Builders of welding fixtures for vehicle and machinery plants need a pneumatic power clamp whose arm swings clear for loading, then holds sheet metal against a locator while it is welded. A sheet that slips when a hose fails spoils the part and endangers the operator, so the clamp must keep its grip without air.

The clamp works among weld spatter and oil mist, behind the fixture's guard, on filtered shop air at 5.5 bar. Customers fit their own pad by drilling or welding the arm, and hoses may arrive from any of four sides. Fixture builders order against a yearly price agreement for 2,000 clamps and compare bids on price and life.

The maker is a medium-sized workholding firm. It has sheet cutting, welding, machining, grinding, moulding and heat treatment, and regular suppliers of castings, extrusions, forgings, sintered parts, fasteners, seals and coatings.

| Need | Target or limit |
|---|---|
| Holding force, air on or lost | 2,300 N at 100 mm from the arm's pivot |
| Opening angle | at least 95° |
| Arm torque in mid swing, after friction | 30 Nm at 7 bar |
| Customer's pad | 2 kg at 100 mm |
| Time to open or close | 0.8 s at most |
| Highest air pressure | 8 bar |
| Size when closed | 410 × 85 × 105 mm at most |
| Mass without pad | 4.5 kg at most |
| Life | 1 million cycles, with oiling |
| Mounting | on a 5/8 inch riser plate, three 5/16 inch bolts at 22.2 mm pitch |
| Air fittings | 3/8 NPT |
| Switch or valve bracket | two 1/4-20 holes beside each working port, 14.2 × 33.6 mm apart on the diagonal |
| Works cost | USD 180 at most |

---

**1. Hold with geometry, not with air**

The pad load makes a moment of 2,300 N × 0.1 m = 230 Nm. A cylinder pushing straight on a 31.75 mm lever would need 7.2 kN. At 5.5 bar that is a bore of about 130 mm, far over the 85 mm width, and it would let go when the air failed.

I choose a toggle. The piston drives a slide pin along the rod's axis, and two links join that pin to the arm. When shut, the links stand upright and 0.4 mm past centre. The link pin lies 31.6 mm ahead of the pivot, so the links carry 230 / 0.0316 = 7.3 kN. The offset turns this into 7,300 × 0.4 / 31.75 = 92 N that pushes the piston onto its front stop. Setting is held within 0.1 mm, so at least 69 N remains.

**2. Stroke and bore**

Crank and links are both 31.75 mm, with the pivot 28.6 mm above the rod. A 63.5 mm stroke swings the arm 95.6°. A 50.8 mm stroke would give only 72°.

The least lever between piston and arm is 26.8 mm, near mid swing. A 38.1 mm bore at 7 bar gives 798 N × 26.8 mm = 21 Nm, too little even without friction. A 50.8 mm bore gives 1,419 N and 38 Nm, which leaves 8 Nm for friction. At 5.5 bar it pushes with 1,115 N and returns with 1,007 N.

**3. Keep the links' thrust off the rod**

If the rod carried 7.3 kN at the slide pin, about 128 mm ahead of its bearing, its 15.82 mm section would see over 2,000 MPa. The thrust must go into the side plates.

Sliding shoes are the simple answer, but at a friction of 0.15 they resist with 1.1 kN, more than the return stroke has. So each end of the slide pin carries a roller on 22 needles, in a track 19.05 mm wide and 6.5 mm deep. Each roller takes 3.64 kN, against an estimated static rating of 6.7 kN. Drawn-cup bearings are wider than the track is deep, so the rollers are made here.

**4. Side plates that are frame, rail and mount**

The plates stand 16 mm apart, which accepts the 15.9 mm riser. Each is 6.5 mm thick, with a bulge 6.5 mm proud behind the track and a foot 23.75 mm deep for the tie bolts. Milling this from solid means starting with about 2.5 kg of steel a plate. Welding on a foot risks pulling the track out of line. At 2,000 of each hand a year, C45 forgings suit the cost aim, and only the working faces are machined. The tracks are hardened and ground.

**5. Arm, pivot and stop**

The arm is C45 plate, 15.5 mm thick and 25.4 mm high, left plain for the customer. Its outline is flat, so laser cutting does without another forging die. It thins to an 8.5 mm web between the links. A hump above the web restores depth and carries the stop face. Just ahead of the hump, bending stress is 2,300 × 46 / (15.5 × 24.8² / 6) = 67 MPa; the web at the link pin's hole is stressed higher and decides the test.

The pivot carries 7.3 − 2.3 = 5.0 kN. On a 12.7 mm sleeve that is 27 MPa. The sleeve bottoms in both plates and spaces them. The link pin's bush sees 86 MPa, so pins and bushes are hardened and oiled through 2 mm holes. A fixed, hardened stop between the ears limits the empty arm's play.

**6. A cylinder that stays light and lands softly**

The tube, piston and end blocks are aluminium 6061-T6. Steel blocks would add about 0.9 kg, a fifth of the whole mass limit. The tube is hard anodised and its bore polished.

Four tie bolts clamp the stack and screw into the plates' feet, so one set of bolts joins cylinder and clamp. They are tightened to 9 Nm, about 5.7 kN each. The tube's end rings, 189 mm² each, then see 120 MPa; twice the torque would come close to yield.

Sleeves on both sides of the piston enter floating rings for about the last 13 mm. Trapped air leaves past an adjustable needle. Before that, at 100 mm/s, the exhaust passes the narrowest gap, 74 mm² between front ring and rod, at 2.5 m/s, so the passages don't limit the speed.

**7. Air connections**

Each block has a port on four sides, three of them plugged. The threads are straight 3/8-18 NPSF, in which NPT fittings seal with sealant. Two hoses serve the clamp, and it has no cables. The fixture supplies the four-way valve and flow controls.

**Making**

- Blocks: milled from bar. Rod end: milled from flat bar.
- Side plates: C45, forged and milled, their tracks hardened and ground.
- Tube: fine bored from drawn tube, anodised, polished.
- Piston, sleeves, needles, bronze cartridge and spacers: turned.
- Rod: C45, turned, ground and hard chromed.
- Flange, arm and links: laser-cut, then ground. The links are hardened.
- Pins, rollers and bushes: 100Cr6, turned, hardened, ground.
- Pivot sleeve and stop: 16MnCr5, turned, case-hardened, ground.
- Tie bolts: cold headed, thread rolled; 8,000 a year of one special length.
- Bought: seals, wear band, needle rollers, snap rings, hexagon bolts, nuts, washers, pipe plugs and shipping plugs.

**Assembly and service**

1. Seal the piston; fit front sleeve, piston and rear sleeve to the rod with locking compound.
2. Fit rings, needles and plugs to the blocks, and seals to the cartridge.
3. Stack front block, cartridge, flange, rod, tube and rear block in a squaring nest. Leak-test.
4. Press the bushes into arm and rod end, then press both links onto both pins around them.
5. Run the jam nut onto the rod. With the piston on its front stop, turn the rod into the rod end until the slide pin meets a gauge on the flange. Lock the jam nut.
6. Add the rollers, the far plate with its stop, and two tie bolts. Stand the pivot sleeve and spacers in their seats, then add the near plate and the other bolts.
7. Tighten the tie bolts diagonally to 9 Nm and the cross and ear bolts to 14 Nm. Grease the tracks, oil the joints, set the cushions.

In service, the oil holes and cushion needles are reached without dismantling.

**Check against the brief**

- Holding force: to be tested. The geometry locks without air, but local stress in the arm is estimated at up to 310 MPa against a yield of 340.
- Opening: met as drawn, 95.6° against 95°. The spare 0.6° is about 0.3 mm of travel; the slide pin's setting can take 0.1 mm of it, so the stroke may fall short by 0.2 mm at most.
- Torque: to be tested; 38 Nm before friction at 7 bar.
- Pad: met for torque; 2 kg needs 2 Nm. The arm is C45, so it needs preheating before a pad is welded on.
- Time: to be tested; 63.5 / 100 = 0.64 s, plus the cushions' delay.
- 8 bar: met in the tube, 0.8 × 50.8 / 6.35 = 6.4 MPa against a yield of about 275. Sealing is to be tested.
- Size: met, 369 × 75 × 96 mm with shipping plugs.
- Mass: met on an estimate of 4.0 kg.
- Life: to be tested. The arm's local stress rises to an estimated 310 MPa in every cycle, so fatigue at the link pin's hole has to be worked out first.
- Mounting and bracket holes: met, with three 8.4 mm holes at 22.2 mm pitch, a 16 mm gap for the 15.9 mm riser, and two 1/4-20 holes 14.2 × 33.6 mm apart beside each working port.
- Fittings: to be tested. A taper fitting binds sooner in a straight thread.
- Cost: not costed yet; parts and assembly must be priced against the USD 180 before release. Forged plates, laser-cut flat parts and bought hardware serve it.

Some points stay open. The linkage is open to spatter, which can foul the tracks and oil holes; it needs a cover, which isn't in the model yet. The pad must be shimmed to 2.3 kN at most, because the toggle can lock about twice that at 5.5 bar, by estimate, and more at 8; the shim needs checking whenever the sheet thickness changes. Twice the load would bring the arm's local stress to 2 × 310 = 620 MPa, far past its yield, and an arm that cracks lets the sheet go. The rollers would each take 7.3 kN against their 6.7. So the instructions supplied with each clamp have the pad shimmed on the thickest sheet, with the air turned down until the toggle can't lock more than 2.3 kN: about 2.3 bar, from an estimated 470 N on the piston's 2,027 mm², to be confirmed by test. A shim may stay only if the piston still reaches its front stop at that pressure; then the air is turned up again. This protects only a clamp that is shimmed as told, so the overload isn't settled: either arm and rollers must be made to bear what the toggle can lock at 8 bar, or a sprung pad must cap the force. Without work, the shut arm has about 0.4 mm of play at the pad. The arm sweeps the two front lower holes, so they can only take a bolt that limits opening.

design.py (build123d, millimetres) builds the pieces and their assembly, and ends with product, the parts list, where each made piece names the folder of its shop programs. Its other words: bodies: what moves as one, the first standing still; joins: how the copies of a body hold; joints: a tree, each at 0 in the pose drawn; holds_by: the pair that keeps a setting, or hand, or load; loose: taken away before the rest moves; flexible: thin and springy; stops: copies that meet at the end of a range; loops: pins that close a linkage; order: each copy with the way it comes from, and how far; show: about six seconds of the product at work; stands: false if it is held, hung or bolted down; mounted: what a wall, door or bench holds; part_of: the larger machine; carries: the load of its use; yearly: how many are made in a year; spec: the ratings, loads, sizes and flows of such a product; drives: what moves each axis; tools: tool points with their payload. Part 1 of 2:

FILE: design.py
"""Pneumatic toggle clamp for welding fixtures: 2 inch cushioned cylinder, forged side plates, straight arm."""
import functools
import math

from build123d import *

# X runs along the rod from the cylinder's front face. Heights count from the rod's axis.

LEAD_IN = 0.4  # chamfer on bores and shaft ends
RUN = 0.04  # running play, off the shaft
SLIP = 0.05  # play of a pilot, off the shaft
PRESS = 0.03  # interference, on the shaft
DRILL_POINT = 140
SLOT_W, SLOT_H = 1.191, 1.6  # 3/64 screwdriver slots
OIL_D, OIL_MOUTH = 2, 3.5  # oil holes

# Threads: major diameter, pitch, tap drill
# The ports are 3/8-18 NPSF to ASME B1.20.3, the straight Dryseal thread for soft metals: 3/8 NPT fittings and plugs bind in it on their own taper, with sealant.
PIPE_D, PIPE_PITCH, PIPE_DRILL = 16.77, 1.411, 15
PLUG_TAPER = "1:16"
BOLT_D, BOLT_PITCH, BOLT_DRILL = 7.938, 1.411, 6.6  # 5/16-18 UNC
SWITCH_D, SWITCH_PITCH, SWITCH_DRILL = 6.35, 1.27, 5.1  # 1/4-20 UNC
NEEDLE_D, NEEDLE_PITCH, NEEDLE_DRILL = 7.938, 1.058, 6.8  # 5/16-24 UNF
ROD_THREAD, ROD_PITCH, ROD_DRILL = 11.112, 1.27, 9.9  # 7/16-20 UNF
BOLT_HOLE = 8.4

# Cylinder
BORE = 50.8
STROKE = 63.5
TUBE_OD, TUBE_L = 57.15, 90.5
TUBE_COAT = 0.025  # hard anodising; it closes the bore by its thickness
TUBE_LEAD, TUBE_LEAD_L = 0.55, 2  # 15 degrees, to a mouth 0.6 wider than the piston's free lips
TIE = 23.8  # half the square of the tie bolts
TIE_L, TIE_THREAD_L, CAP_D, CAP_H, CAP_KEY = 166.7, 25, 11.9, 7.9, 6.35
CORD, CORD_GROOVE_W, CORD_GROOVE_H = 1.5, 2.0, 1.17  # all O-rings
TUBE_RING, CARTRIDGE_RING, NEEDLE_RING = 52, 26, 3.5  # their bores

# End blocks
HALF = 31.75  # from the axis to the top, the bottom and the far face
PORT_FACE = 38.1  # from the axis to the face with the working port
FRONT_T, REAR_T = 31, 25
CORNER_R, CORNER_DROP, CORNER_INSET = 6, 0.6, 0.35  # the rounded corners lie a step below the flats
SPIGOT_D, SPIGOT_L = BORE - 2 * SLIP, 3.5  # it centres the tube beyond its lead-in
TUBE_GROOVE_D = TUBE_RING + 2 * CORD  # the ring lies against the outer wall
CHAMBER_D, REAR_CHAMBER_L = 22.225, 20.5
CUSHION_GROOVE_D, CUSHION_GROOVE_W, CUSHION_LIP = 27, 4, 1.5
PORT_X = 12.5  # from the block's inner face
PORT_MOUTH, PORT_TAP_L, PORT_DRILL_L, PASSAGE_D = 18, 15, 21.5, 10  # depths and passage
TOP_PORT_Y = 4.8
SWITCH_X, SWITCH_Z = 7.1, 16.8  # switch holes, diagonal about the working port
SWITCH_MOUTH, SWITCH_TAP_L, SWITCH_DRILL_L = 7.5, 8.5, 10.5
NEEDLE_Y, NEEDLE_MOUTH = -11.1, 10.5
KEEPER_BORE, KEEPER_BORE_L, KEEPER_AT = 8, 3.2, 2.4  # seat of the DIN 7993 B8 snap ring that keeps the needle in
KEEPER_WIRE, KEEPER_GAP, KEEPER_GROOVE_W = 0.8, 3, 0.9
NEEDLE_TAP_L, NEEDLE_DRILL_L = 12.1, 13.8
NEEDLE_LEAD_D, NEEDLE_LEAD = 6.75, 30  # mouth and angle of the O-ring's lead-in
NEEDLE_BORE, NEEDLE_BORE_L, NEEDLE_PILOT, NEEDLE_PILOT_L = 6, 21.5, 5.8, 22.1
BLEED_D, BLEED_Z = 2.5, 12  # bleed hole and the needle's throat

# Cushion needle, measured down from its top
NEEDLE_SUNK, NEEDLE_THREAD_L, NEEDLE_LAND_D = 3.9, 5.6, 5.85
NEEDLE_GROOVE, NEEDLE_STEM, NEEDLE_CONE, NEEDLE_L = 11.6, 14.4, 15.9, 20.2
NEEDLE_STEM_D, NEEDLE_TIP_D = 3.5, 1.2

# Piston, sleeves and rod
PISTON_L = TUBE_L - 2 * SPIGOT_L - STROKE
PISTON_D, HUB_D, HUB_L, PISTON_LAND = 50.3, 30, 0.7, 1.6
CUP_ROOT, CUP_H, CUP_GROOVE_W, CUP_LIP = 42.86, 3.97, 4.4, 0.25
BAND_ROOT, BAND_WALL, BAND_W, BAND_GROOVE_W, BAND_SPLIT = 47.5, 1.587, 3.175, 3.4, 1.5
PILOT_D, PILOT_L = 12.7, 6
SLEEVE_D, SLEEVE_L, SLEEVE_TAPER, SLEEVE_TAPER_L = 19.05, 19, 1, 4
SLEEVE_HEX, SLEEVE_HEX_L = 14.287, 4
ROD_BORE = 15.875
ROD_D, ROD_L = 15.82, 107  # between its two shoulders
ROD_TAIL, ROD_STUD, RELIEF_D, RELIEF_W = 53, 25, 9.4, 2.65
ROD_NECK_D, ROD_NECK_L, ROD_LEAD_L, ROD_FLATS, ROD_FLATS_L = 14.287, 9.5, 2.9, 12.7, 8.5

# Rod cartridge
SEAT_D, SEAT_L, SEAT_LEAD = 28.575, 9, 0.8
NOSE_D, CARTRIDGE_L = 25.4, 22.5
CARTRIDGE_BODY_L = SEAT_L - 2 * SLIP  # the flange bears on the block, not on this shoulder
ROD_CUP_D, ROD_CUP_AT, CARTRIDGE_RING_AT = 22.225, 1.5, 5.5
WIPER_D, WIPER_W, WIPER_AT, WIPER_MOUTH = 20.6, 3.15, 17.9, 18.5

# Flange and side plates
FLANGE_T, FLANGE_R = 9.2, 4
GAP, PLATE_T = 16, 6.5
DRAFT, EDGE_R = 5, 2.5
PLATE_END, EAR_TOP, EAR_FROM, EAR_SLOPE, CHIN_X = 150.8, 63.5, 84.8, 60, 129
CHIN_R, BEAK_R, EAR_FRONT_R, EAR_REAR_R, EAR_ROOT_R = 10, 16, 5, 6, 8
BULGE_W, BULGE_H, BULGE_BLEND = 30, 6.5, 5
FOOT_H, FOOT_T, FOOT_FILLET, FOOT_R = HALF - GAP / 2, 10.3, 4, 5  # FOOT_T at the inner face
# The upper three holes are the mount: 5/16 bolts through a 5/8 riser plate that fills the gap.
# The arm sweeps the two front lower holes, which only take a bolt that ends the opening early, at 79 or 56 degrees.
ROW_Z, ROW_X, ROW_PITCH = 23.8, 31, 22.225
UPPER_HOLES = [(ROW_X + k * ROW_PITCH, ROW_Z) for k in range(3)]
LOWER_HOLES = [(ROW_X + k * ROW_PITCH, -ROW_Z) for k in range(5)]
BOLTED = LOWER_HOLES[:3]
SPOT_D, SPOT_DEPTH, FIRST_SPOT_DEPTH = 17.5, 0.2, 0.7
TRACK_W, TRACK_DEPTH, TRACK_R, TRACK_FROM = 19.05, 6.5, 0.762, 20  # the rollers run in it, and it clears rod, jam nut and rod end
RECESS_L, ROD_WAY_D, ROD_WAY_L = 4.6, 19.05, 14  # the feet centre on the cartridge's nose and clear the rod
PIVOT_X, PIVOT_Z = 104.8, 28.575
STOP_X, STOP_Z, STOP_D = 112.7, 56.4, 15.875
STOP_SEAT_D, STOP_SPIGOT_L, STOP_PIN_D, STOP_PIN_L = 11.112, 2.7, 9.525, 6  # in the near ear and in the far one
STOP_TAP_L, STOP_DRILL_L = 11.3, 13.5
PIVOT_D, PIVOT_SEAT_L = 12.7, 3
SPACER_D, SPACER_SEAT_D, SPACER_SEAT_L = 12.5, 12.7, 1.5

# Toggle
CRANK = LINK = 31.75
OVER_CENTRE = 0.4  # set on each clamp, within 0.1, by turning the rod in the rod end
LINK_R, LINK_T = 11.1, 3.2
PIN_D, PIN_END_D = 11.112, 9.525
WEB_T, LINK_GAP = 8.5, 8.7
BUSH_D, BUSH_L, BUSH_GROOVE_R, BUSH_GROOVE_H, BUSH_HOLE = 14.288, 8.4, 1.5, 0.4, 1.5
ROD_END_L, ROD_END_H, ROD_END_T, ROD_END_BEVEL = 35, 20.637, 15.875, 2
ROD_END_NECK, ROD_END_TAP_L, ROD_END_DRILL_L = 12.7, 18.5, 21

# Track rollers, each on a full ring of DIN 5402 needle rollers: a drawn-cup bearing is wider than the track is deep
PLAY = 0.1  # of a roller in its track, and of its needles along the pin
RACE_D, ROLL_D, ROLL_L, ROLLS = 9.15, 1.5, 5.8, 22
ROLLER_D, ROLLER_BORE, ROLLER_FLOOR, ROLLER_EDGE = TRACK_W - PLAY, RACE_D + 2 * ROLL_D, 0.8, 0.6
ROLLER_CORNER = 0.9  # at the closed end: it clears the track's corner radius, and so keeps the tread on the ground flank
ROLLER_RELIEF_W, ROLLER_RELIEF_H = 0.5, 0.15

# Arm, measured from its pivot
ARM_L, ARM_H, ARM_T, ARM_TIP_R, ARM_EDGE_R = 109.5, 25.4, 15.5, 3.2, 1.5
ARM_DROP, ARM_DROP_FROM, ARM_DROP_TO = 1.3, 50, 58  # the bar lies this much below the pivot
HUMP_TOP, HUMP_END, HUMP_R, HUMP_ROOT_R = 25, 50, 5, 10  # it carries the stop face and stiffens the link seat
LINK_SEAT_R, LINK_SEAT_FLARE = 13.5, 30
PIVOT_OIL, PIN_OIL = 135, 45  # the ways in which the oil holes leave the two bores
PIN_OIL_ASIDE = 4  # off the bore's centre, up the hump and away from its loaded root
PAD_X = 100  # where the user's pad goes

# Bought hardware
HEX_AF, HEX_H = 12.7, 5.2
CROSS_BOLT_L, CROSS_THREAD_L, EAR_BOLT_L = 41.3, 22.2, 12.7
NUT_H, NUT_HEX_H = 8.7, 6.4
JAM_AF, JAM_H = 17.462, 6.35
WASHER_D, WASHER_BORE, WASHER_T = 14.6, 8.2, 2
PLUG_L, PLUG_KEY, PLUG_SOCKET_L, PLUG_SUNK = 9.5, 7.94, 5, 0.8
CAP_PLUG_RIM, CAP_PLUG_MOUTH, CAP_PLUG_THROAT, CAP_PLUG_PROUD, CAP_PLUG_WALL = 23.6, 20.2, 13.2, 5.5, 0.8
CAP_PLUG_FLARE, CAP_PLUG_THROAT_R = 45, 4
CAP_PLUG_L, CAP_PLUG_TAPER, CAP_PLUG_FLOOR_R = 12.5, 2, 1
CAP_PLUG_RIBS, CAP_PLUG_RIB_AT, CAP_PLUG_RIB_T = 3, 3.5, 0.4

# Places that follow from the sizes, with the clamp shut
AXIS = HALF  # above the floor
FRONT_X = -FRONT_T  # the blocks' inner faces
REAR_X = FRONT_X - TUBE_L
PISTON_X = FRONT_X - SPIGOT_L  # its front face
SHOULDER_X = PISTON_X + SLEEVE_L
PIN_Z = math.sqrt(LINK**2 - OVER_CENTRE**2)
PIN_X = PIVOT_X + math.sqrt(CRANK**2 - (PIN_Z - PIVOT_Z) ** 2)
SLIDE_X = PIN_X + OVER_CENTRE
LINK_ANGLE = 90 + math.degrees(math.asin(OVER_CENTRE / LINK))
ARM_PIN = (PIN_X - PIVOT_X, PIN_Z - PIVOT_Z)
LINK_Y = LINK_GAP / 2 + LINK_T  # the links' outer faces
HUMP_SLOPE = (HUMP_END + ARM_H / 2 - ARM_DROP - sum(ARM_PIN)) / math.sqrt(2)  # from the link pin to the hump's front face
PIN_OIL_FROM = (ARM_PIN[0] - PIN_OIL_ASIDE * math.sin(math.radians(PIN_OIL)), ARM_PIN[1] + PIN_OIL_ASIDE * math.cos(math.radians(PIN_OIL)))
ARM_OIL = [((0, 0), PIVOT_OIL, ARM_H / 2), (PIN_OIL_FROM, PIN_OIL, HUMP_SLOPE)]  # point in the bore, way, distance to the mouth
PAD_Z = AXIS + PIVOT_Z + ARM_H / 2 - ARM_DROP
OUTER_Y = GAP / 2 + PLATE_T
SEAT_Y, FIRST_SEAT_Y = OUTER_Y - SPOT_DEPTH, OUTER_Y - FIRST_SPOT_DEPTH
RAMP = STOP_Z - PIVOT_Z - (STOP_X - PIVOT_X) - STOP_D / 2 * math.sqrt(2)  # the arm's stop face is y = x + RAMP
CUP_GROOVES = (HUB_L + PISTON_LAND, PISTON_L - HUB_L - PISTON_LAND - CUP_GROOVE_W)
BAND_GROOVE = (PISTON_L - BAND_GROOVE_W) / 2
NEEDLE_ROOT = NEEDLE_BORE - 2 * CORD_GROOVE_H
KEEPER_MEETS = KEEPER_AT - (KEEPER_BORE - NEEDLE_D) / 2 - LEAD_IN + KEEPER_WIRE / math.sqrt(2)  # depth of the needle's top when its chamfer meets the ring
NEEDLE_OUT = 360 * (NEEDLE_SUNK - KEEPER_MEETS) / NEEDLE_PITCH
CARTRIDGE_ROOT = SEAT_D - 2 * CORD_GROOVE_H
TIES = [(a * TIE, b * TIE) for a in (-1, 1) for b in (-1, 1)]
PLATE_HOLES = [*LOWER_HOLES[::-1], *UPPER_HOLES, (PIVOT_X, PIVOT_Z)]
FIRST_SPOTS = [UPPER_HOLES[0], LOWER_HOLES[0]]
OTHER_SPOTS = [*UPPER_HOLES[1:], *BOLTED[1:], (PIVOT_X, PIVOT_Z), (STOP_X, STOP_Z)]

# The open clamp: crank and links span from the pivot to the slide pin
OPEN_RUN = PIVOT_X - SLIDE_X + STROKE
OPEN_SPAN = math.degrees(math.atan2(PIVOT_Z, OPEN_RUN))
OPEN_FOLD = math.degrees(math.acos(math.hypot(PIVOT_Z, OPEN_RUN) / (CRANK + LINK)))
ARM_SWING = 180 - OPEN_SPAN - OPEN_FOLD + math.degrees(math.atan2(ARM_PIN[1], ARM_PIN[0]))  # 95.6 degrees
LINK_SWING = LINK_ANGLE - OPEN_SPAN + OPEN_FOLD
BAR, SWING_BAR, MOST_BAR = 5.5, 7, 8
PISTON_AREA = math.pi / 4 * BORE**2

UP = (Align.CENTER, Align.CENTER, Align.MIN)
DOWN = (Align.CENTER, Align.CENTER, Align.MAX)


def half_section(*points):
    """Half the section of a round piece, as (radius, z) points, to be revolved about Z."""
    with BuildSketch(Plane.XZ) as section:
        Polygon(*points, align=None)
    return section.sketch


def groove(inner_d, outer_d, start, width):
    """Half the section of a ring or a ring groove."""
    return half_section((inner_d / 2, start), (outer_d / 2, start), (outer_d / 2, start + width), (inner_d / 2, start + width))


def point_length(d):
    return d / 2 / math.tan(math.radians(DRILL_POINT / 2))


def drilled(d, depth):
    """What a drill takes, down from z = 0."""
    with BuildPart() as hole:
        revolve(half_section((0, 0), (d / 2, 0), (d / 2, -depth), (0, -depth - point_length(d))), Axis.Z)
    return hole.part


def mouthed(d, depth, mouth=None):
    """A flat-bottomed bore or a thread with its chamfer, down from z = 0."""
    lead = (mouth - d) / 2 if mouth else LEAD_IN
    with BuildPart() as hole:
        revolve(half_section((0, 0), (d / 2 + lead, 0), (d / 2, -lead), (d / 2, -depth), (0, -depth)), Axis.Z)
    return hole.part


def oil_hole(centre, way, reach):
    """From a face at that reach from a point in a bore, in to the bore."""
    outward = Vector(1, 0).rotate(Axis.Z, way)
    return Plane(Vector(*centre) + outward * reach, z_dir=outward) * mouthed(OIL_D, reach, OIL_MOUTH)


def rims(part, d):
    """The circular edges of that diameter."""
    return part.edges().filter_by(GeomType.CIRCLE).filter_by(lambda e: abs(e.radius - d / 2) < 1e-4)


def port_places(way):
    x = way * PORT_X
    return [((x, -PORT_FACE, 0), (0, -1, 0)), ((x, TOP_PORT_Y, HALF), (0, 0, 1)), ((x, HALF, 0), (0, 1, 0)), ((x, 0, -HALF), (0, 0, -1))]


def end_block(way, thickness, chamber_l):
    """An end block with its inner face at x = 0. way is 1 if its body lies toward +X, else -1."""
    inner = Plane.YZ if way < 0 else Plane(origin=(0, 0, 0), x_dir=(0, 1, 0), z_dir=(-1, 0, 0))
    middle, width, height = (HALF - PORT_FACE) / 2, HALF + PORT_FACE, 2 * HALF
    with BuildPart() as block:
        with BuildSketch(inner):
            with Locations((middle, 0)):
                RectangleRounded(width - 2 * CORNER_INSET, height - 2 * CORNER_DROP, CORNER_R)
                Rectangle(width - 2 * (CORNER_INSET + CORNER_R), height)
                Rectangle(width, height - 2 * (CORNER_DROP + CORNER_R))
        extrude(amount=-thickness)
        with BuildSketch(inner):  # groove for the tube's O-ring
            Circle(TUBE_GROOVE_D / 2)
        extrude(amount=-CORD_GROOVE_H, mode=Mode.SUBTRACT)
        with BuildSketch(inner.offset(-CORD_GROOVE_H)):
            Circle(SPIGOT_D / 2)
        extrude(amount=CORD_GROOVE_H + SPIGOT_L)
        chamfer(rims(block, SPIGOT_D).sort_by(Axis.X)[0 if way > 0 else -1], LEAD_IN)
        with Locations(inner.offset(SPIGOT_L)):
            add(mouthed(CHAMBER_D, SPIGOT_L + chamber_l), mode=Mode.SUBTRACT)
        with Locations(inner.offset(SPIGOT_L - CUSHION_LIP)):
            Cylinder(CUSHION_GROOVE_D / 2, CUSHION_GROOVE_W, align=DOWN, mode=Mode.SUBTRACT)
        with Locations(inner):
            with Locations(*TIES):
                Hole(BOLT_HOLE / 2)
        chamfer(rims(block, BOLT_HOLE), LEAD_IN)
        for mouth, outward in port_places(way):  # the spare ports' tap drills open into the chamber
            with Locations(Plane(mouth, z_dir=outward)):
                add(mouthed(PIPE_D, PORT_TAP_L, PORT_MOUTH), mode=Mode.SUBTRACT)
                add(drilled(PIPE_DRILL, PORT_DRILL_L), mode=Mode.SUBTRACT)
        with Locations(Plane.XZ.offset(PORT_FACE)):
            with Locations((way * PORT_X, 0)):
                Cylinder(PASSAGE_D / 2, PORT_FACE, align=DOWN, mode=Mode.SUBTRACT)
            with Locations(*[(way * PORT_X + s * SWITCH_X, s * SWITCH_Z) for s in (-1, 1)]):
                add(mouthed(SWITCH_D, SWITCH_TAP_L, SWITCH_MOUTH), mode=Mode.SUBTRACT)
                add(drilled(SWITCH_DRILL, SWITCH_DRILL_L), mode=Mode.SUBTRACT)
        with Locations((way * PORT_X, NEEDLE_Y, HALF)):  # the needle's throat opens into the working port
            add(mouthed(KEEPER_BORE, KEEPER_BORE_L, NEEDLE_MOUTH), mode=Mode.SUBTRACT)
            with Locations((0, 0, -KEEPER_AT)):
                Cylinder((KEEPER_BORE + KEEPER_WIRE) / 2, KEEPER_GROOVE_W, mode=Mode.SUBTRACT)
            Cylinder(NEEDLE_D / 2, NEEDLE_TAP_L, align=DOWN, mode=Mode.SUBTRACT)
            add(drilled(NEEDLE_DRILL, NEEDLE_DRILL_L), mode=Mode.SUBTRACT)
            with Locations((0, 0, -NEEDLE_DRILL_L)):
                Cone(0, NEEDLE_LEAD_D / 2, NEEDLE_LEAD_D / 2 / math.tan(math.radians(NEEDLE_LEAD)), align=DOWN, mode=Mode.SUBTRACT)
            Cylinder(NEEDLE_BORE / 2, NEEDLE_BORE_L, align=DOWN, mode=Mode.SUBTRACT)
            add(drilled(NEEDLE_PILOT, NEEDLE_PILOT_L), mode=Mode.SUBTRACT)
            Cylinder(BLEED_D / 2, HALF, align=DOWN, mode=Mode.SUBTRACT)
        with Locations(Plane((-way * SPIGOT_L, NEEDLE_Y, BLEED_Z), z_dir=(-way, 0, 0))):
            Cylinder(BLEED_D / 2, SPIGOT_L + PORT_X, align=DOWN, mode=Mode.SUBTRACT)
    return block.part


def make_front_block():
    with BuildPart() as block:
        add(end_block(1, FRONT_T, FRONT_T))
        with Locations(Plane.YZ.offset(FRONT_T)):
            add(mouthed(SEAT_D, SEAT_L, SEAT_D + 2 * SEAT_LEAD), mode=Mode.SUBTRACT)
    return block.part


def make_rear_block():
    with BuildPart() as block:
        add(end_block(-1, REAR_T, REAR_CHAMBER_L))
    return block.part


def make_tube():
    """Fine bored, hard anodised to the cylinder's bore, and polished to Ra 0.4 or better."""
    r = (BORE + TUBE_COAT) / 2
    with BuildPart() as tube:
        revolve(half_section((r + TUBE_LEAD, 0), (TUBE_OD / 2, 0), (TUBE_OD / 2, TUBE_L), (r + TUBE_LEAD, TUBE_L),
                             (r, TUBE_L - TUBE_LEAD_L), (r, TUBE_LEAD_L)), Axis.Z)
    return tube.part


def make_piston():
    """Its hubs meet the blocks and keep the bleed holes open."""
    with BuildPart() as piston:
        Cylinder(HUB_D / 2, PISTON_L, align=UP)
        with Locations((0, 0, HUB_L)):
            Cylinder(PISTON_D / 2, PISTON_L - 2 * HUB_L, align=UP)
        chamfer(rims(piston, PISTON_D), LEAD_IN)
        for start in CUP_GROOVES:
            revolve(groove(CUP_ROOT, BORE, start, CUP_GROOVE_W), Axis.Z, mode=Mode.SUBTRACT)
        revolve(groove(BAND_ROOT, BORE, BAND_GROOVE, BAND_GROOVE_W), Axis.Z, mode=Mode.SUBTRACT)
        Hole(ROD_THREAD / 2)
        with Locations((0, 0, PISTON_L)):
            add(mouthed(PILOT_D, PILOT_L + 1), mode=Mode.SUBTRACT)
    return piston.part


def cushion_sleeve(bore):
    """It bears on the piston at z = 0; its tapered end enters the cushion ring."""
    r = SLEEVE_D / 2
    with BuildPart() as sleeve:
        revolve(half_section((0, 0), (r, 0), (r, SLEEVE_L - SLEEVE_TAPER_L), (r - SLEEVE_TAPER, SLEEVE_L), (0, SLEEVE_L)), Axis.Z)
        Hole(bore / 2)
        chamfer(rims(sleeve, bore), LEAD_IN)
    return sleeve.part


def make_front_sleeve():
    with BuildPart() as sleeve:
        add(cushion_sleeve(PILOT_D))
    return sleeve.part


def make_rear_sleeve():
    """It is jammed against the piston as its lock nut; locking compound seals both threads. Its hexagon stands ahead of the taper and inside the cushion ring's lip."""
    with BuildPart() as sleeve:
        add(cushion_sleeve(ROD_DRILL))
        with BuildSketch(Plane.XY.offset(SLEEVE_L - LEAD_IN)):
            RegularPolygon(SLEEVE_HEX / 2, 6, major_radius=False)
        extrude(amount=SLEEVE_HEX_L + LEAD_IN)
        Hole(ROD_THREAD / 2)
        chamfer(rims(sleeve, ROD_THREAD), LEAD_IN)
    return sleeve.part


def make_piston_rod():
    """The rear shoulder is at z = 0. The spanner flats lie on a neck that the seals' lips don't touch; a 15 degree cone leads them onto the rod."""
    r, pilot, thread, relief = ROD_D / 2, (PILOT_D - SLIP) / 2, ROD_THREAD / 2, RELIEF_D / 2
    step, tip, start, neck = -SLEEVE_L - PILOT_L, ROD_L + ROD_STUD, thread - relief, ROD_NECK_D / 2
    with BuildPart() as rod:
        revolve(half_section((0, -ROD_TAIL), (relief, -ROD_TAIL), (thread, start - ROD_TAIL), (thread, step - RELIEF_W),
                             (relief, step - RELIEF_W), (relief, step), (pilot - LEAD_IN, step), (pilot, step + LEAD_IN),
                             (pilot, 0), (r, 0), (r, ROD_L - ROD_NECK_L - ROD_LEAD_L), (neck, ROD_L - ROD_NECK_L),
                             (neck, ROD_L - LEAD_IN), (neck - LEAD_IN, ROD_L), (relief, ROD_L),
                             (relief, ROD_L + RELIEF_W), (thread, ROD_L + RELIEF_W), (thread, tip - start), (relief, tip), (0, tip)), Axis.Z)
        with Locations((0, 0, ROD_L)):
            with GridLocations(ROD_FLATS + ROD_D, 1, 2, 1):
                Box(ROD_D, ROD_D, ROD_FLATS_L, align=DOWN, mode=Mode.SUBTRACT)
    return rod.part


def make_rod_cartridge():
    with BuildPart() as cartridge:
        Cylinder((SEAT_D - SLIP) / 2, CARTRIDGE_BODY_L, align=UP)
        Cylinder((NOSE_D - SLIP) / 2, CARTRIDGE_L, align=UP)
        Hole(ROD_BORE / 2)
        chamfer(cartridge.edges().group_by(Axis.Z)[0] + rims(cartridge, NOSE_D - SLIP).sort_by(Axis.Z)[-1:], LEAD_IN)
        revolve(groove(CARTRIDGE_ROOT, SEAT_D, CARTRIDGE_RING_AT, CORD_GROOVE_W), Axis.Z, mode=Mode.SUBTRACT)
        revolve(groove(0, ROD_CUP_D, ROD_CUP_AT, CUP_GROOVE_W), Axis.Z, mode=Mode.SUBTRACT)
        revolve(groove(0, WIPER_D, WIPER_AT, WIPER_W), Axis.Z, mode=Mode.SUBTRACT)
        revolve(groove(0, WIPER_MOUTH, WIPER_AT, CARTRIDGE_L - WIPER_AT), Axis.Z, mode=Mode.SUBTRACT)
    return cartridge.part


def make_cushion_needle():
    """One turn in from where it stands, its cone shuts the throat; a turn and a quarter out it is wide open, still sealed, and meets its snap ring."""
    with BuildPart() as needle:
        Cylinder(NEEDLE_D / 2, NEEDLE_THREAD_L, align=DOWN)
        chamfer(rims(needle, NEEDLE_D), LEAD_IN)
        revolve(half_section((0, 0), (NEEDLE_LAND_D / 2, 0), (NEEDLE_LAND_D / 2, LEAD_IN - NEEDLE_STEM),
                             (NEEDLE_LAND_D / 2 - LEAD_IN, -NEEDLE_STEM), (NEEDLE_STEM_D / 2, -NEEDLE_STEM),
                             (NEEDLE_STEM_D / 2, -NEEDLE_CONE), (NEEDLE_TIP_D / 2, -NEEDLE_L), (0, -NEEDLE_L)), Axis.Z)
        revolve(groove(NEEDLE_ROOT, NEEDLE_D, -NEEDLE_GROOVE - CORD_GROOVE_W, CORD_GROOVE_W), Axis.Z, mode=Mode.SUBTRACT)
        Box(2 * NEEDLE_D, SLOT_W, SLOT_H, align=DOWN, mode=Mode.SUBTRACT)
    return needle.part


def make_flange():
    """It holds the rod cartridge in and carries the feet of the side plates."""
    with BuildPart() as flange:
        with BuildSketch():
            with Locations(((HALF - PORT_FACE) / 2, 0)):
                RectangleRounded(HALF + PORT_FACE, 2 * HALF, FLANGE_R)
        extrude(amount=FLANGE_T)
        Hole(NOSE_D / 2)
        with Locations(*TIES):
            Hole(BOLT_HOLE / 2)
        chamfer(rims(flange, NOSE_D) + rims(flange, BOLT_HOLE), LEAD_IN)
    return flange.part


@functools.cache
def plate_forging():
    """The forged side of a plate, above its inner face at z = 0; the foot is still too long."""
    lean = FOOT_H * math.tan(math.radians(DRAFT))
    rear, foot = -FOOT_T, FLANGE_T + FOOT_T
    ear = EAR_FROM + (EAR_TOP - HALF) / math.tan(math.radians(EAR_SLOPE))
    with BuildPart() as forging:
        with BuildSketch(Plane.YZ):  # the plate with the bulge over its track
            with BuildLine():
                Polyline((-BULGE_W / 2, PLATE_T), (-2 * HALF, PLATE_T), (-2 * HALF, 0), (2 * EAR_TOP, 0), (2 * EAR_TOP, PLATE_T), (BULGE_W / 2, PLATE_T))
                ThreePointArc((BULGE_W / 2, PLATE_T), (0, PLATE_T + BULGE_H), (-BULGE_W / 2, PLATE_T))
            make_face()
            fillet(vertices().filter_by_position(Axis.X, -HALF, HALF), BULGE_BLEND)
        extrude(amount=PLATE_END + PLATE_T)
        with BuildSketch(Plane.XZ.offset(2 * HALF)):
            Polygon((0, 0), (foot, 0), (foot - lean, FOOT_H), (0, FOOT_H), align=None)
        extrude(amount=-2 * (HALF + EAR_TOP))
        root = forging.edges().filter_by_position(Axis.X, foot - lean, foot).filter_by_position(Axis.Z, PLATE_T / 2, PLATE_T + BULGE_H + 1)
        fillet(root.filter_by_position(Axis.Y, 1 - 2 * HALF, 2 * EAR_TOP - 1), FOOT_FILLET)
        with BuildSketch():
            with BuildLine():
                FilletPolyline((rear, -HALF), (CHIN_X, -HALF), (PLATE_END, 0), (PLATE_END, EAR_TOP), (ear, EAR_TOP), (EAR_FROM, HALF), (rear, HALF),
                               radius=(CHIN_R, BEAK_R, EAR_FRONT_R, EAR_REAR_R, EAR_ROOT_R))
                Line((rear, HALF), (rear, -HALF))
            make_face()
        extrude(amount=FOOT_H + 1, taper=DRAFT, mode=Mode.INTERSECT)
        fillet(forging.edges().group_by(Axis.Z)[-1].filter_by(Axis.X), FOOT_R)
        rim = forging.edges().filter_by(Axis.X).filter_by_position(Axis.Z, PLATE_T - 0.01, PLATE_T + 0.01)
        fillet(rim.filter_by(lambda e: abs(e.center().Y) > ROW_Z), EDGE_R)
    return forging.part


def track():
    """What the mill takes for a roller's track, above z = 0: open at the front, with a lead-in along its mouth."""
    with BuildPart() as room:
        with BuildSketch() as slot:
            with Locations((TRACK_FROM, 0)):
                SlotOverall(PLATE_END, TRACK_W, align=(Align.MIN, Align.CENTER))
        extrude(amount=TRACK_DEPTH)
        fillet(room.edges().group_by(Axis.Z)[-1], TRACK_R)
        with BuildSketch():
            offset(slot.sketch, LEAD_IN)
        extrude(amount=LEAD_IN, taper=45)
    return room.part


def side_plate(*ear_bores):
    """ear_bores: diameter and depth of what holds the stop."""
    bores = [(PLATE_HOLES, BOLT_HOLE, FOOT_H), ([(PIVOT_X, PIVOT_Z)], PIVOT_D, PIVOT_SEAT_L), (BOLTED, SPACER_SEAT_D, SPACER_SEAT_L),
             *[([(STOP_X, STOP_Z)], d, depth) for d, depth in ear_bores]]
    with BuildPart() as plate:
        add(plate_forging())
        split(bisect_by=Plane.YZ.offset(FLANGE_T), keep=Keep.TOP)
        add(track(), mode=Mode.SUBTRACT)
        for places, d, depth in bores:
            with Locations(*[Plane((x, y, 0), z_dir=(0, 0, -1)) for x, y in places]):
                add(mouthed(d, depth), mode=Mode.SUBTRACT)
        for spots, depth in ((FIRST_SPOTS, FIRST_SPOT_DEPTH), (OTHER_SPOTS, SPOT_DEPTH)):
            with Locations(*[(x, y, PLATE_T - depth) for x, y in spots]):
                Cylinder(SPOT_D / 2, FOOT_H, align=UP, mode=Mode.SUBTRACT)
        with Locations(*[Plane((FLANGE_T, y, TIE - GAP / 2), z_dir=(-1, 0, 0)) for y in (-TIE, TIE)]):
            add(mouthed(BOLT_D, FOOT_T + FOOT_FILLET), mode=Mode.SUBTRACT)
        with Locations(Plane((FLANGE_T, 0, -GAP / 2), z_dir=(-1, 0, 0))):
            add(mouthed(NOSE_D, RECESS_L), mode=Mode.SUBTRACT)
            Cylinder(ROD_WAY_D / 2, ROD_WAY_L, align=DOWN, mode=Mode.SUBTRACT)
    return plate.part


def make_near_plate():
    with BuildPart() as plate:
        add(side_plate((BOLT_HOLE, FOOT_H), (STOP_SEAT_D, PIVOT_SEAT_L)))
    return plate.part


def make_far_plate():
    """The other hand, with a reamed hole for the stop's pin."""
    with BuildPart() as plate:
        add(side_plate((STOP_PIN_D, FOOT_H)))
        mirror(about=Plane.XY, mode=Mode.REPLACE)
    return plate.part


def arm_outline(ramp=RAMP):
    h = ARM_H / 2
    top, bottom = h - ARM_DROP, -h - ARM_DROP
    with BuildSketch() as outline:
        with BuildLine():
            FilletPolyline((0, -h), (ARM_DROP_FROM, -h), (ARM_DROP_TO, bottom), (ARM_L, bottom), (ARM_L, top), (HUMP_END, top),
                           (HUMP_END - HUMP_TOP + top, HUMP_TOP), (HUMP_TOP - ramp, HUMP_TOP), (h - ramp, h), (0, h),
                           radius=(ARM_H, ARM_H, ARM_TIP_R, ARM_TIP_R, HUMP_ROOT_R, HUMP_R, ARM_TIP_R, HUMP_R))
            ThreePointArc((0, h), (-h, 0), (0, -h))
        make_face()
    return outline.sketch


def make_arm():
    """A plain bar that the user drills or welds, thinned on both sides where the links lie."""
    flare = math.radians(LINK_SEAT_FLARE)
    apex = LINK_SEAT_R / math.sin(flare)
    spread = (apex + ARM_H) * math.tan(flare)
    with BuildPart() as arm:
        extrude(arm_outline(), ARM_T / 2, both=True)
        fillet(arm.edges().group_by(Axis.Z)[0] + arm.edges().group_by(Axis.Z)[-1], ARM_EDGE_R)
        with BuildSketch(Plane.XY.offset(WEB_T / 2)):
            with Locations(ARM_PIN):
                Polygon((0, apex), (-spread, -ARM_H), (spread, -ARM_H), align=None)
            fillet(vertices().sort_by(Axis.Y)[-1], LINK_SEAT_R)
        seat = extrude(amount=ARM_T, mode=Mode.SUBTRACT)
        mirror(seat, about=Plane.XY, mode=Mode.SUBTRACT)
        Hole(PIVOT_D / 2)
        with Locations(ARM_PIN):
            Hole(BUSH_D / 2)
        chamfer(rims(arm, PIVOT_D) + rims(arm, BUSH_D), LEAD_IN)
        for place in ARM_OIL:
            add(oil_hole(*place), mode=Mode.SUBTRACT)
    return arm.part


def make_rod_end():
    """The slide pin's bush is at the origin."""
    r = ROD_END_H / 2
    with BuildPart() as end:
        with BuildSketch():
            Circle(r)
            Rectangle(ROD_END_NECK, ROD_END_H, align=(Align.MAX, Align.CENTER))
        extrude(amount=WEB_T / 2, both=True)
        with BuildSketch(Plane.YZ.offset(-ROD_END_L)):
            Rectangle(ROD_END_H, ROD_END_T)
            chamfer(vertices(), ROD_END_BEVEL)
        extrude(amount=ROD_END_L - ROD_END_NECK)
        Hole(BUSH_D / 2)
        chamfer(rims(end, BUSH_D), LEAD_IN)
        add(oil_hole((0, 0), 0, r), mode=Mode.SUBTRACT)
        with Locations(Plane((-ROD_END_L, 0, 0), z_dir=(-1, 0, 0))):
            add(mouthed(ROD_THREAD, ROD_END_TAP_L), mode=Mode.SUBTRACT)
            add(drilled(ROD_DRILL, ROD_END_DRILL_L), mode=Mode.SUBTRACT)
    return end.part


def make_link():
    """Both links are pressed on both pins, like a chain's outer plates, and so lie in line."""
    with BuildPart() as link:
        with BuildSketch():
            SlotCenterPoint((LINK / 2, 0), (LINK, 0), 2 * LINK_R)
        extrude(amount=LINK_T)
        with Locations((0, 0), (LINK, 0)):
            Hole(PIN_END_D / 2)
        chamfer(rims(link, PIN_END_D), LEAD_IN)
    return link.part


def make_link_pin():
    """The links are pressed on up to its shoulders."""
    with BuildPart() as pin:
        Cylinder((PIN_D - RUN) / 2, LINK_GAP)
        Cylinder((PIN_END_D + PRESS) / 2, 2 * LINK_Y)
        chamfer(pin.edges().group_by(Axis.Z)[0] + pin.edges().group_by(Axis.Z)[-1], LEAD_IN)
    return pin.part


def make_slide_pin():
    """It turns with the links, in the rod end's bush; its ends are the rollers' inner raceways."""
    with BuildPart() as pin:
        Cylinder((PIN_D - RUN) / 2, LINK_GAP)
        Cylinder((PIN_END_D + PRESS) / 2, 2 * LINK_Y)
        Cylinder((RACE_D - RUN) / 2, 2 * (LINK_Y + ROLL_L + PLAY / 2))
        chamfer(pin.edges().group_by(Axis.Z)[0] + pin.edges().group_by(Axis.Z)[-1], LEAD_IN)
    return pin.part


def make_roller():
    """A cup that holds its needles and their grease, and that the link's face, at z = 0, closes."""
    depth = ROLL_L + PLAY
    with BuildPart() as roller:
        with Locations((0, 0, PLAY)):
            Cylinder(ROLLER_D / 2, ROLL_L + ROLLER_FLOOR, align=UP)
        chamfer(rims(roller, ROLLER_D).sort_by(Axis.Z)[0], ROLLER_EDGE)
        chamfer(rims(roller, ROLLER_D).sort_by(Axis.Z)[-1], ROLLER_CORNER)
        with Locations(Plane((0, 0, PLAY), z_dir=(0, 0, -1))):
            add(mouthed(ROLLER_BORE, ROLL_L, ROLLER_BORE + LEAD_IN), mode=Mode.SUBTRACT)
        revolve(groove(0, ROLLER_BORE + 2 * ROLLER_RELIEF_H, depth - ROLLER_RELIEF_W, ROLLER_RELIEF_W), Axis.Z, mode=Mode.SUBTRACT)
    return roller.part


def make_link_bush():
    """Oil comes round the groove and through the hole, however the bush is turned."""
    r = (BUSH_D + PRESS) / 2
    with BuildPart() as bush:
        Cylinder(r, BUSH_L)
        Hole(PIN_D / 2)
        chamfer(bush.edges().filter_by(GeomType.CIRCLE), LEAD_IN)
        Torus(r - BUSH_GROOVE_H + BUSH_GROOVE_R, BUSH_GROOVE_R, mode=Mode.SUBTRACT)
        with Locations(Plane.XZ):
            Cylinder(BUSH_HOLE / 2, BUSH_D, align=UP, mode=Mode.SUBTRACT)
    return bush.part


def make_pivot_sleeve():
    """The arm turns on it; it bottoms in both plates and so spaces them."""
    with BuildPart() as sleeve:
        Cylinder((PIVOT_D - RUN) / 2, GAP + 2 * PIVOT_SEAT_L)
        Hole(BOLT_HOLE / 2)
        chamfer(sleeve.edges().filter_by(GeomType.CIRCLE), LEAD_IN)
    return sleeve.part


def make_stop():
    """The shut arm bears on it. Its pin is pressed into the far ear and the ear bolt draws its spigot into the near one, so it ties the ears and needs no setting."""
    with BuildPart() as stop:
        Cylinder(STOP_D / 2, GAP)
        Cylinder((STOP_SEAT_D - RUN) / 2, GAP / 2 + STOP_SPIGOT_L, align=UP)
        Cylinder((STOP_PIN_D + PRESS) / 2, GAP / 2 + STOP_PIN_L, align=DOWN)
        chamfer(rims(stop, STOP_D) + stop.edges().group_by(Axis.Z)[0] + stop.edges().group_by(Axis.Z)[-1], LEAD_IN)
        with Locations((0, 0, GAP / 2 + STOP_SPIGOT_L)):
            add(mouthed(BOLT_D, STOP_TAP_L), mode=Mode.SUBTRACT)
            add(drilled(BOLT_DRILL, STOP_DRILL_L), mode=Mode.SUBTRACT)
    return stop.part


def make_spacer():
    """It stands in a seat of each plate."""
    with BuildPart() as spacer:
        Cylinder(SPACER_D / 2, GAP + 2 * SPACER_SEAT_L)
        Hole(BOLT_HOLE / 2)
        chamfer(spacer.edges().filter_by(GeomType.CIRCLE), LEAD_IN)
    return spacer.part


def make_tie_bolt():
    """It screws into the foot of a side plate, with locking compound, at 9 Nm: more would crush the tube's ends."""
    with BuildPart() as bolt:
        Cylinder(BOLT_D / 2, TIE_L, align=DOWN)
        Cylinder(CAP_D / 2, CAP_H, align=UP)
        chamfer(bolt.edges().group_by(Axis.Z)[0] + bolt.edges().group_by(Axis.Z)[-1], 2 * LEAD_IN)
        with BuildSketch(Plane.XY.offset(CAP_H)):  # key socket
            RegularPolygon(CAP_KEY / 2, 6, major_radius=False)
        extrude(amount=-CAP_H / 2, mode=Mode.SUBTRACT)
    return bolt.part


# Bought parts

def hexagon(height, across=HEX_AF):
    """A bolt's head or a nut, chamfered on top, with a corner toward Y."""
    r = across / 2
    with BuildPart() as head:
        with BuildSketch():
            RegularPolygon(r, 6, major_radius=False, rotation=30)
        extrude(amount=height)
        revolve(half_section((0, 0), (r + 2, 0), (r + 2, height - 1.15), (r, height), (0, height)), Axis.Z, mode=Mode.INTERSECT)
    return head.part


def hex_bolt(length):
    with BuildPart() as bolt:
        Cylinder(BOLT_D / 2, length, align=DOWN)
        chamfer(bolt.edges().sort_by(Axis.Z)[0], 2 * LEAD_IN)
        add(hexagon(HEX_H))
    return bolt.part


def make_cross_bolt():
    """It and the ear bolt are tightened to 14 Nm: more would sink the pivot sleeve into its seats."""
    return hex_bolt(CROSS_BOLT_L)


def make_ear_bolt():
    return hex_bolt(EAR_BOLT_L)


def make_lock_nut():
    with BuildPart() as nut:
        Cylinder(HEX_AF / 2 - LEAD_IN, NUT_H, align=UP)
        fillet(nut.edges().sort_by(Axis.Z)[-1], 1)
        add(hexagon(NUT_HEX_H))
        Hole(BOLT_D / 2)
    return nut.part


def make_jam_nut():
    with BuildPart() as nut:
        add(hexagon(JAM_H, JAM_AF))
        Hole(ROD_THREAD / 2)
    return nut.part


def make_roller_needles():
    pitch_r = (RACE_D + ROLL_D) / 2
    with BuildPart() as needles:
        with Locations((0, 0, (ROLL_L + PLAY) / 2)):
            Cylinder(pitch_r + ROLL_D / 10, ROLL_L / 2)
            Hole(pitch_r - ROLL_D / 10)
            with PolarLocations(pitch_r, ROLLS):
                Cylinder(ROLL_D / 2, ROLL_L)
    return needles.part


def make_needle_keeper():
    gap = math.degrees(2 * math.asin(KEEPER_GAP / KEEPER_BORE))
    with BuildPart() as ring:
        Torus(KEEPER_BORE / 2, KEEPER_WIRE / 2, major_angle=360 - gap)
    return ring.part


def make_lock_washer():
    with BuildPart() as washer:
        revolve(groove(WASHER_BORE, WASHER_D, 0, WASHER_T), Axis.Z, 355)
    return washer.part


def make_pipe_plug():
    with BuildPart() as plug:
        Cylinder(PIPE_D / 2, PLUG_L, align=DOWN)
        chamfer(rims(plug, PIPE_D), LEAD_IN)
        with BuildSketch():
            RegularPolygon(PLUG_KEY / 2, 6, major_radius=False)
        extrude(amount=-PLUG_SOCKET_L, mode=Mode.SUBTRACT)
    return plug.part


def make_shipping_plug():
    """A deep, thin-walled cup that flares out to a flat rim; z = 0 is the port's face."""
    throat, mouth, floor = CAP_PLUG_THROAT / 2, CAP_PLUG_MOUTH / 2, CAP_PLUG_WALL - CAP_PLUG_L
    neck = CAP_PLUG_PROUD - (mouth - throat) / math.tan(math.radians(CAP_PLUG_FLARE))
    foot = throat - (neck - floor) * math.tan(math.radians(CAP_PLUG_TAPER))
    with BuildPart() as plug:
        with BuildSketch(Plane.XZ):
            with BuildLine():
                FilletPolyline((0, floor), (foot, floor), (throat, neck), (mouth, CAP_PLUG_PROUD), radius=(CAP_PLUG_FLOOR_R, CAP_PLUG_THROAT_R))
                Line((mouth, CAP_PLUG_PROUD), (CAP_PLUG_RIM / 2, CAP_PLUG_PROUD))
                offset(amount=CAP_PLUG_WALL, side=Side.RIGHT)
            make_face()
        revolve(axis=Axis.Z)
        fillet(rims(plug, CAP_PLUG_RIM), CAP_PLUG_WALL / 4)
        for k in range(CAP_PLUG_RIBS):  # soft ribs that catch in the thread
            revolve(groove(CAP_PLUG_THROAT, PIPE_D, -CAP_PLUG_RIB_AT - 2 * k * PIPE_PITCH, CAP_PLUG_RIB_T), Axis.Z)
    return plug.part


def o_ring(bore):
    with BuildPart() as ring:
        Torus((bore + CORD) / 2, CORD / 2)
    return ring.part


def u_cup(inner_d, outer_d):
    """Heel on z = 0, lips toward the pressure, drawn a little into the faces that they press on."""
    a, b, h = inner_d / 2, outer_d / 2, CUP_H
    w = b - a
    with BuildPart() as cup:
        revolve(half_section((a + 0.2, 0), (b - 0.2, 0), (b - 0.2, 0.4 * h), (b + CUP_LIP, 0.85 * h), (b - 0.2 * w, h), (a + 0.6 * w, 0.5 * h),
                             (a + 0.4 * w, 0.5 * h), (a + 0.2 * w, h), (a - CUP_LIP, 0.85 * h), (a + 0.2, 0.4 * h)), Axis.Z)
    return cup.part


def make_wear_band():
    with BuildPart() as band:
        revolve(groove(BAND_ROOT, BAND_ROOT + 2 * BAND_WALL, 0, BAND_W), Axis.Z)
        Box(BORE, BAND_SPLIT, BAND_W, align=(Align.MIN, Align.CENTER, Align.MIN), mode=Mode.SUBTRACT)
    return band.part


def make_wiper():
    r, outer = ROD_D / 2, WIPER_D / 2
    with BuildPart() as wiper:
        revolve(half_section((r + 0.4, 0), (outer, 0), (outer, WIPER_W), (r + 1.2, WIPER_W), (r + 0.5, WIPER_W + 1.3),
                             (r - CUP_LIP, WIPER_W + 1.3), (r + 0.4, WIPER_W / 2)), Axis.Z)
    return wiper.part


def make_cushion_ring():
    """It floats in its groove: trapped air presses it shut, and incoming air lifts it and passes through the notches."""
    r, outer, width = SLEEVE_D / 2, CUSHION_GROOVE_D / 2 - 0.5, CUSHION_GROOVE_W - 0.5
    with BuildPart() as ring:
        revolve(half_section((r + 0.8, 0), (outer, 0), (outer, width), (r + 0.8, width), (r - CUP_LIP, 0.6 * width), (r - CUP_LIP, 0.4 * width)), Axis.Z)
        with PolarLocations(outer, 6):
            Box(2 * width, width, width / 5, align=UP, mode=Mode.SUBTRACT)
    return ring.part


def forward(x, y=0, z=0):
    """A place whose Z points along the rod toward the arm."""
    return Location((x, y, AXIS + z), (0, 90, 0))


def backward(x, y=0, z=0):
    return Location((x, y, AXIS + z), (0, -90, 0))


def near(x, y, z, turn=0):
    """A place whose Z points to the port side and whose Y points up."""
    return Location((x, y, AXIS + z), (90, 0, turn))


def far(x, y, z):
    return Location((x, y, AXIS + z), (-90, 0, 0))

BLOCKS = [(FRONT_X, 1), (REAR_X, -1)]
PLUGS = [Location((x, 0, AXIS)) * Plane(mouth, z_dir=outward).offset(-PLUG_SUNK).location for x, way in BLOCKS for mouth, outward in port_places(way)[1:]]
PORTS_X = [x + way * PORT_X for x, way in BLOCKS]
NEEDLE_TOP = AXIS + HALF - NEEDLE_SUNK
ROLLERS = [near(SLIDE_X, -LINK_Y, 0), far(SLIDE_X, LINK_Y, 0)]
PISTON_REAR = PISTON_X - PISTON_L
CROSS_BOLTS = [(*BOLTED[0], FIRST_SEAT_Y, 0), *[(*at, SEAT_Y, WASHER_T) for at in BOLTED[1:]], (PIVOT_X, PIVOT_Z, SEAT_Y, 0)]  # x, z, seat, washer

if __name__ == "__main__":
    tie_bolt, cross_bolt, lock_nut, lock_washer = make_tie_bolt(), make_cross_bolt(), make_lock_nut(), make_lock_washer()
    pipe_plug, shipping_plug, needle, cushion_ring = make_pipe_plug(), make_shipping_plug(), make_cushion_needle(), make_cushion_ring()
    spacer, link, link_bush = make_spacer(), make_link(), make_link_bush()
    roller, roller_needles, needle_keeper = make_roller(), make_roller_needles(), make_needle_keeper()
    piston_cup, tube_ring, needle_ring = u_cup(CUP_ROOT, BORE), o_ring(TUBE_RING), o_ring(NEEDLE_RING)
    assembly = Compound(children=[
        Location((FRONT_X, 0, AXIS)) * make_front_block(),  # Front block-1
        Location((REAR_X, 0, AXIS)) * make_rear_block(),  # Rear block-1
        forward(REAR_X) * make_tube(),  # Tube-1
        *[forward(x + way * (CORD_GROOVE_H - CORD / 2)) * tube_ring for x, way in BLOCKS],  # Tube O-ring
        forward(PISTON_X + CUSHION_LIP) * cushion_ring,  # Cushion ring-1
        backward(REAR_X + SPIGOT_L - CUSHION_LIP) * cushion_ring,  # Cushion ring-2
        *[Location((x, NEEDLE_Y, NEEDLE_TOP)) * needle for x in PORTS_X],  # Cushion needle
        *[Location((x, NEEDLE_Y, NEEDLE_TOP - NEEDLE_GROOVE - CORD_GROOVE_W / 2)) * needle_ring for x in PORTS_X],  # Needle O-ring
        *[Location((x, NEEDLE_Y, AXIS + HALF - KEEPER_AT)) * needle_keeper for x in PORTS_X],  # Snap ring
        *[place * pipe_plug for place in PLUGS],  # Pipe plug
        *[near(x, -PORT_FACE, 0) * shipping_plug for x in PORTS_X],  # Shipping plug
        forward(-SEAT_L) * make_rod_cartridge(),  # Rod cartridge-1
        forward(CARTRIDGE_RING_AT + CORD_GROOVE_W / 2 - SEAT_L) * o_ring(CARTRIDGE_RING),  # Cartridge O-ring-1
        backward(ROD_CUP_AT + CUP_GROOVE_W - SEAT_L) * u_cup(ROD_D, ROD_CUP_D),  # Rod seal-1
        forward(WIPER_AT - SEAT_L) * make_wiper(),  # Wiper-1
        Location((0, 0, AXIS)) * Plane.YZ.location * make_flange(),  # Flange-1
        *[backward(REAR_X - REAR_T, y, z) * tie_bolt for y, z in TIES],  # Tie bolt
        forward(PISTON_REAR) * make_piston(),  # Piston-1
        forward(PISTON_REAR + CUP_GROOVES[1]) * piston_cup,  # Piston seal-1
        backward(PISTON_REAR + CUP_GROOVES[0] + CUP_GROOVE_W) * piston_cup,  # Piston seal-2
        forward(PISTON_REAR + (PISTON_L - BAND_W) / 2) * make_wear_band(),  # Wear band-1
        forward(PISTON_X) * make_front_sleeve(),  # Front sleeve-1
        backward(PISTON_REAR) * make_rear_sleeve(),  # Rear sleeve-1
        forward(SHOULDER_X) * make_piston_rod(),  # Piston rod-1
        backward(SLIDE_X - ROD_END_L) * make_jam_nut(),  # Jam nut-1
        near(SLIDE_X, 0, 0) * make_rod_end(),  # Rod end-1
        near(SLIDE_X, 0, 0) * link_bush,  # Link bush-1
        near(SLIDE_X, 0, 0) * make_slide_pin(),  # Slide pin-1
        *[near(SLIDE_X, y, 0, LINK_ANGLE) * link for y in (-LINK_GAP / 2, LINK_Y)],  # Link
        *[place * roller for place in ROLLERS],  # Roller
        *[place * roller_needles for place in ROLLERS],  # Roller needles
        near(PIN_X, 0, PIN_Z) * make_link_pin(),  # Link pin-1
        near(PIN_X, 0, PIN_Z) * link_bush,  # Link bush-2
        near(PIVOT_X, 0, PIVOT_Z) * make_arm(),  # Arm-1
        near(PIVOT_X, 0, PIVOT_Z) * make_pivot_sleeve(),  # Pivot sleeve-1
        near(0, -GAP / 2, 0) * make_near_plate(),  # Near plate-1
        near(0, GAP / 2, 0) * make_far_plate(),  # Far plate-1
        near(STOP_X, 0, STOP_Z) * make_stop(),  # Stop-1
        near(STOP_X, -SEAT_Y, STOP_Z) * make_ear_bolt(),  # Ear bolt-1
        *[near(x, 0, z) * spacer for x, z in BOLTED],  # Spacer
        *[near(x, -seat - washer, z) * cross_bolt for x, z, seat, washer in CROSS_BOLTS],  # Cross bolt
        *[near(x, -seat, z) * lock_washer for x, z, seat, washer in CROSS_BOLTS if washer],  # Lock washer
        *[far(x, seat, z) * lock_nut for x, z, seat, _ in CROSS_BOLTS],  # Lock nut
    ])


def thread(male, d, pitch, start, end):
    return {"male": male, "d": d, "pitch": pitch, "from": list(start), "to": list(end)}


def on_axis(male, d, pitch, z0, z1):
    return thread(male, d, pitch, (0, 0, z0), (0, 0, z1))


def block_threads(way):
    ports = [thread(False, PIPE_D, PIPE_PITCH, mouth, Vector(mouth) - Vector(outward) * PORT_TAP_L) for mouth, outward in port_places(way)]
    return [*ports, thread(False, NEEDLE_D, NEEDLE_PITCH, (way * PORT_X, NEEDLE_Y, HALF - KEEPER_BORE_L), (way * PORT_X, NEEDLE_Y, HALF - NEEDLE_TAP_L))]


def foot_threads(hand):
    z = hand * (TIE - GAP / 2)
    return [thread(False, BOLT_D, BOLT_PITCH, (FLANGE_T, y, z), (FLANGE_T + FOOT_T, y, z)) for y in (-TIE, TIE)]


def made(folder, material, finish, *threads):
    return {"folder": folder, "material": material, "finish": finish, **({"threads": list(threads)} if threads else {})}


def put(names, way=None, travel=30):
    return {"put": names if isinstance(names, list) else [names], **({"from": way, "travel": travel} if way else {})}


def sprung_in(name):
    """A seal or a wire ring is stretched or folded into its groove"""
    return {"put": [name], "in_place": "opened"}


AHEAD, BEHIND, NEAR, FAR, ABOVE, BELOW = [1, 0, 0], [-1, 0, 0], [0, -1, 0], [0, 1, 0], [0, 0, 1], [0, 0, -1]


def block_steps(name, k, inner):
    return [{"group": f"needle {k}", "steps": [put(f"Cushion needle-{k}"), sprung_in(f"Needle O-ring-{k}")]},
            {"group": name.lower(), "steps": [put(f"{name}-1"), sprung_in(f"Cushion ring-{k}"), put(f"Tube O-ring-{k}", inner), put(f"@needle {k}", ABOVE),
                                              sprung_in(f"Snap ring-{k}"), *[put(f"Pipe plug-{3 * k - 2 + n}", way) for n, way in enumerate((ABOVE, FAR, BELOW))]]}]


BARE = "steel"
product = {
    "name": "Pneumatic power clamp, 2 inch bore, straight arm",
    "yearly": 2000,
    "pieces": {
        "Front block": made("front_block", "aluminium 6061-T6", "aluminium", *block_threads(1)),
        "Rear block": made("rear_block", "aluminium 6061-T6", "aluminium", *block_threads(-1)),
        "Tube": made("tube", "aluminium 6061-T6", "dark grey anodised aluminium"),
        "Piston": made("piston", "aluminium 6061-T6", "aluminium", on_axis(False, ROD_THREAD, ROD_PITCH, 0, PISTON_L - PILOT_L - 1)),
        "Piston rod": made("piston_rod", "steel C45", "chrome", on_axis(True, ROD_THREAD, ROD_PITCH, -ROD_TAIL, -SLEEVE_L - PILOT_L - RELIEF_W),
                           on_axis(True, ROD_THREAD, ROD_PITCH, ROD_L + ROD_STUD, ROD_L + RELIEF_W)),
        "Front sleeve": made("front_sleeve", "free-cutting steel 11SMnPb30", BARE),
        "Rear sleeve": made("rear_sleeve", "free-cutting steel 11SMnPb30", BARE, on_axis(False, ROD_THREAD, ROD_PITCH, 0, SLEEVE_L + SLEEVE_HEX_L)),
        "Rod cartridge": made("rod_cartridge", "phosphor bronze", "bronze"),
        "Cushion needle": made("cushion_needle", "free-cutting steel 11SMnPb30", "blackened steel", on_axis(True, NEEDLE_D, NEEDLE_PITCH, 0, -NEEDLE_THREAD_L)),
        "Flange": made("flange", "mild steel S235", "blackened steel"),
        "Near plate": made("near_plate", "steel C45", "blackened steel", *foot_threads(1)),
        "Far plate": made("far_plate", "steel C45", "blackened steel", *foot_threads(-1)),
        "Arm": made("arm", "steel C45", BARE),
        "Rod end": made("rod_end", "steel C45", "blackened steel", thread(False, ROD_THREAD, ROD_PITCH, (-ROD_END_L, 0, 0), (ROD_END_TAP_L - ROD_END_L, 0, 0))),
        "Link": made("link", "steel C45", "blackened steel"),
        "Link pin": made("link_pin", "bearing steel 100Cr6", BARE),
        "Slide pin": made("slide_pin", "bearing steel 100Cr6", BARE),
        "Roller": made("roller", "bearing steel 100Cr6", BARE),
        "Link bush": made("link_bush", "bearing steel 100Cr6", BARE),
        "Pivot sleeve": made("pivot_sleeve", "case-hardening steel 16MnCr5", BARE),
        "Stop": made("stop", "case-hardening steel 16MnCr5", BARE, on_axis(False, BOLT_D, BOLT_PITCH, GAP / 2 + STOP_SPIGOT_L, GAP / 2 + STOP_SPIGOT_L - STOP_TAP_L)),
        "Spacer": made("spacer", "free-cutting steel 11SMnPb30", "blackened steel"),
        "Tie bolt": made("tie_bolt", "bolt steel 23MnB4", "dark grey steel", on_axis(True, BOLT_D, BOLT_PITCH, TIE_THREAD_L - TIE_L, -TIE_L)),
        "Cross bolt": {"bought": "hexagon bolt 5/16-18 x 1-5/8, grade 8", "material": "alloy steel 42CrMo4", "finish": "blackened steel", "grams": 20,
                       "threads": [on_axis(True, BOLT_D, BOLT_PITCH, CROSS_THREAD_L - CROSS_BOLT_L, -CROSS_BOLT_L)]},
        "Ear bolt": {"bought": "hexagon bolt 5/16-18 x 1/2, grade 8, with locking patch", "material": "alloy steel 42CrMo4", "finish": "blackened steel", "grams": 10,
                     "threads": [on_axis(True, BOLT_D, BOLT_PITCH, 0, -EAR_BOLT_L)]},
        "Lock nut": {"bought": "nylon-insert lock nut 5/16-18, grade 8", "material": "steel C45", "finish": "blackened steel", "grams": 5,
                     "threads": [on_axis(False, BOLT_D, BOLT_PITCH, 0, NUT_H)]},
        "Jam nut": {"bought": "hexagon jam nut 7/16-20, grade 5", "material": "steel C45", "finish": "blackened steel", "grams": 8,
                    "threads": [on_axis(False, ROD_THREAD, ROD_PITCH, 0, JAM_H)]},
        "Roller needles": {"bought": f"{ROLLS} needle rollers {ROLL_D} x {ROLL_L}, DIN 5402, in grease", "material": "bearing steel 100Cr6", "finish": BARE, "grams": 1.8},
        "Snap ring": {"bought": "round wire snap ring DIN 7993 B8, in a bore 8, wire 0.8", "material": "spring steel", "finish": "blackened steel", "grams": 0.09, "flexible": True},
        "Lock washer": {"bought": "split lock washer 5/16", "material": "spring steel", "finish": "blackened steel", "grams": 1.8},
        "Pipe plug": {"bought": "flush hexagon socket pipe plug 3/8-18 NPT, with sealant", "material": "mild steel S235", "finish": "zinc steel", "grams": 14,
                      "threads": [{**on_axis(True, PIPE_D, PIPE_PITCH, 0, -PLUG_L), "taper": PLUG_TAPER}]},
        "Shipping plug": {"bought": "ribbed push-in shipping plug for 3/8 NPT, LDPE", "material": "LDPE", "finish": "#ee3a30 plastic", "grams": 0.8},
        "Piston seal": {"bought": "piston U-cup seal 1-11/16 x 2 x 5/32, NBR, 17 bar", "material": "rubber NBR", "finish": "black rubber", "grams": 2.2},
        "Rod seal": {"bought": "rod U-cup seal 5/8 x 7/8 x 5/32, NBR, 17 bar", "material": "rubber NBR", "finish": "black rubber", "grams": 0.7},
        "Wiper": {"bought": "rod wiper ring 5/8, NBR", "material": "rubber NBR", "finish": "black rubber", "grams": 0.5},
        "Cushion ring": {"bought": "floating cushion ring 3/4, NBR", "material": "rubber NBR", "finish": "black rubber", "grams": 1},
        "Wear band": {"bought": "split piston wear band 2 x 1/8 x 1/16, filled PTFE", "material": "PTFE", "finish": "brown plastic", "grams": 1.7, "flexible": True},
        "Tube O-ring": {"bought": f"ORING {TUBE_RING}x{CORD}", "material": "rubber NBR"},
        "Cartridge O-ring": {"bought": f"ORING {CARTRIDGE_RING}x{CORD}", "material": "rubber NBR"},
        "Needle O-ring": {"bought": f"ORING {NEEDLE_RING}x{CORD}", "material": "rubber NBR"},
    },
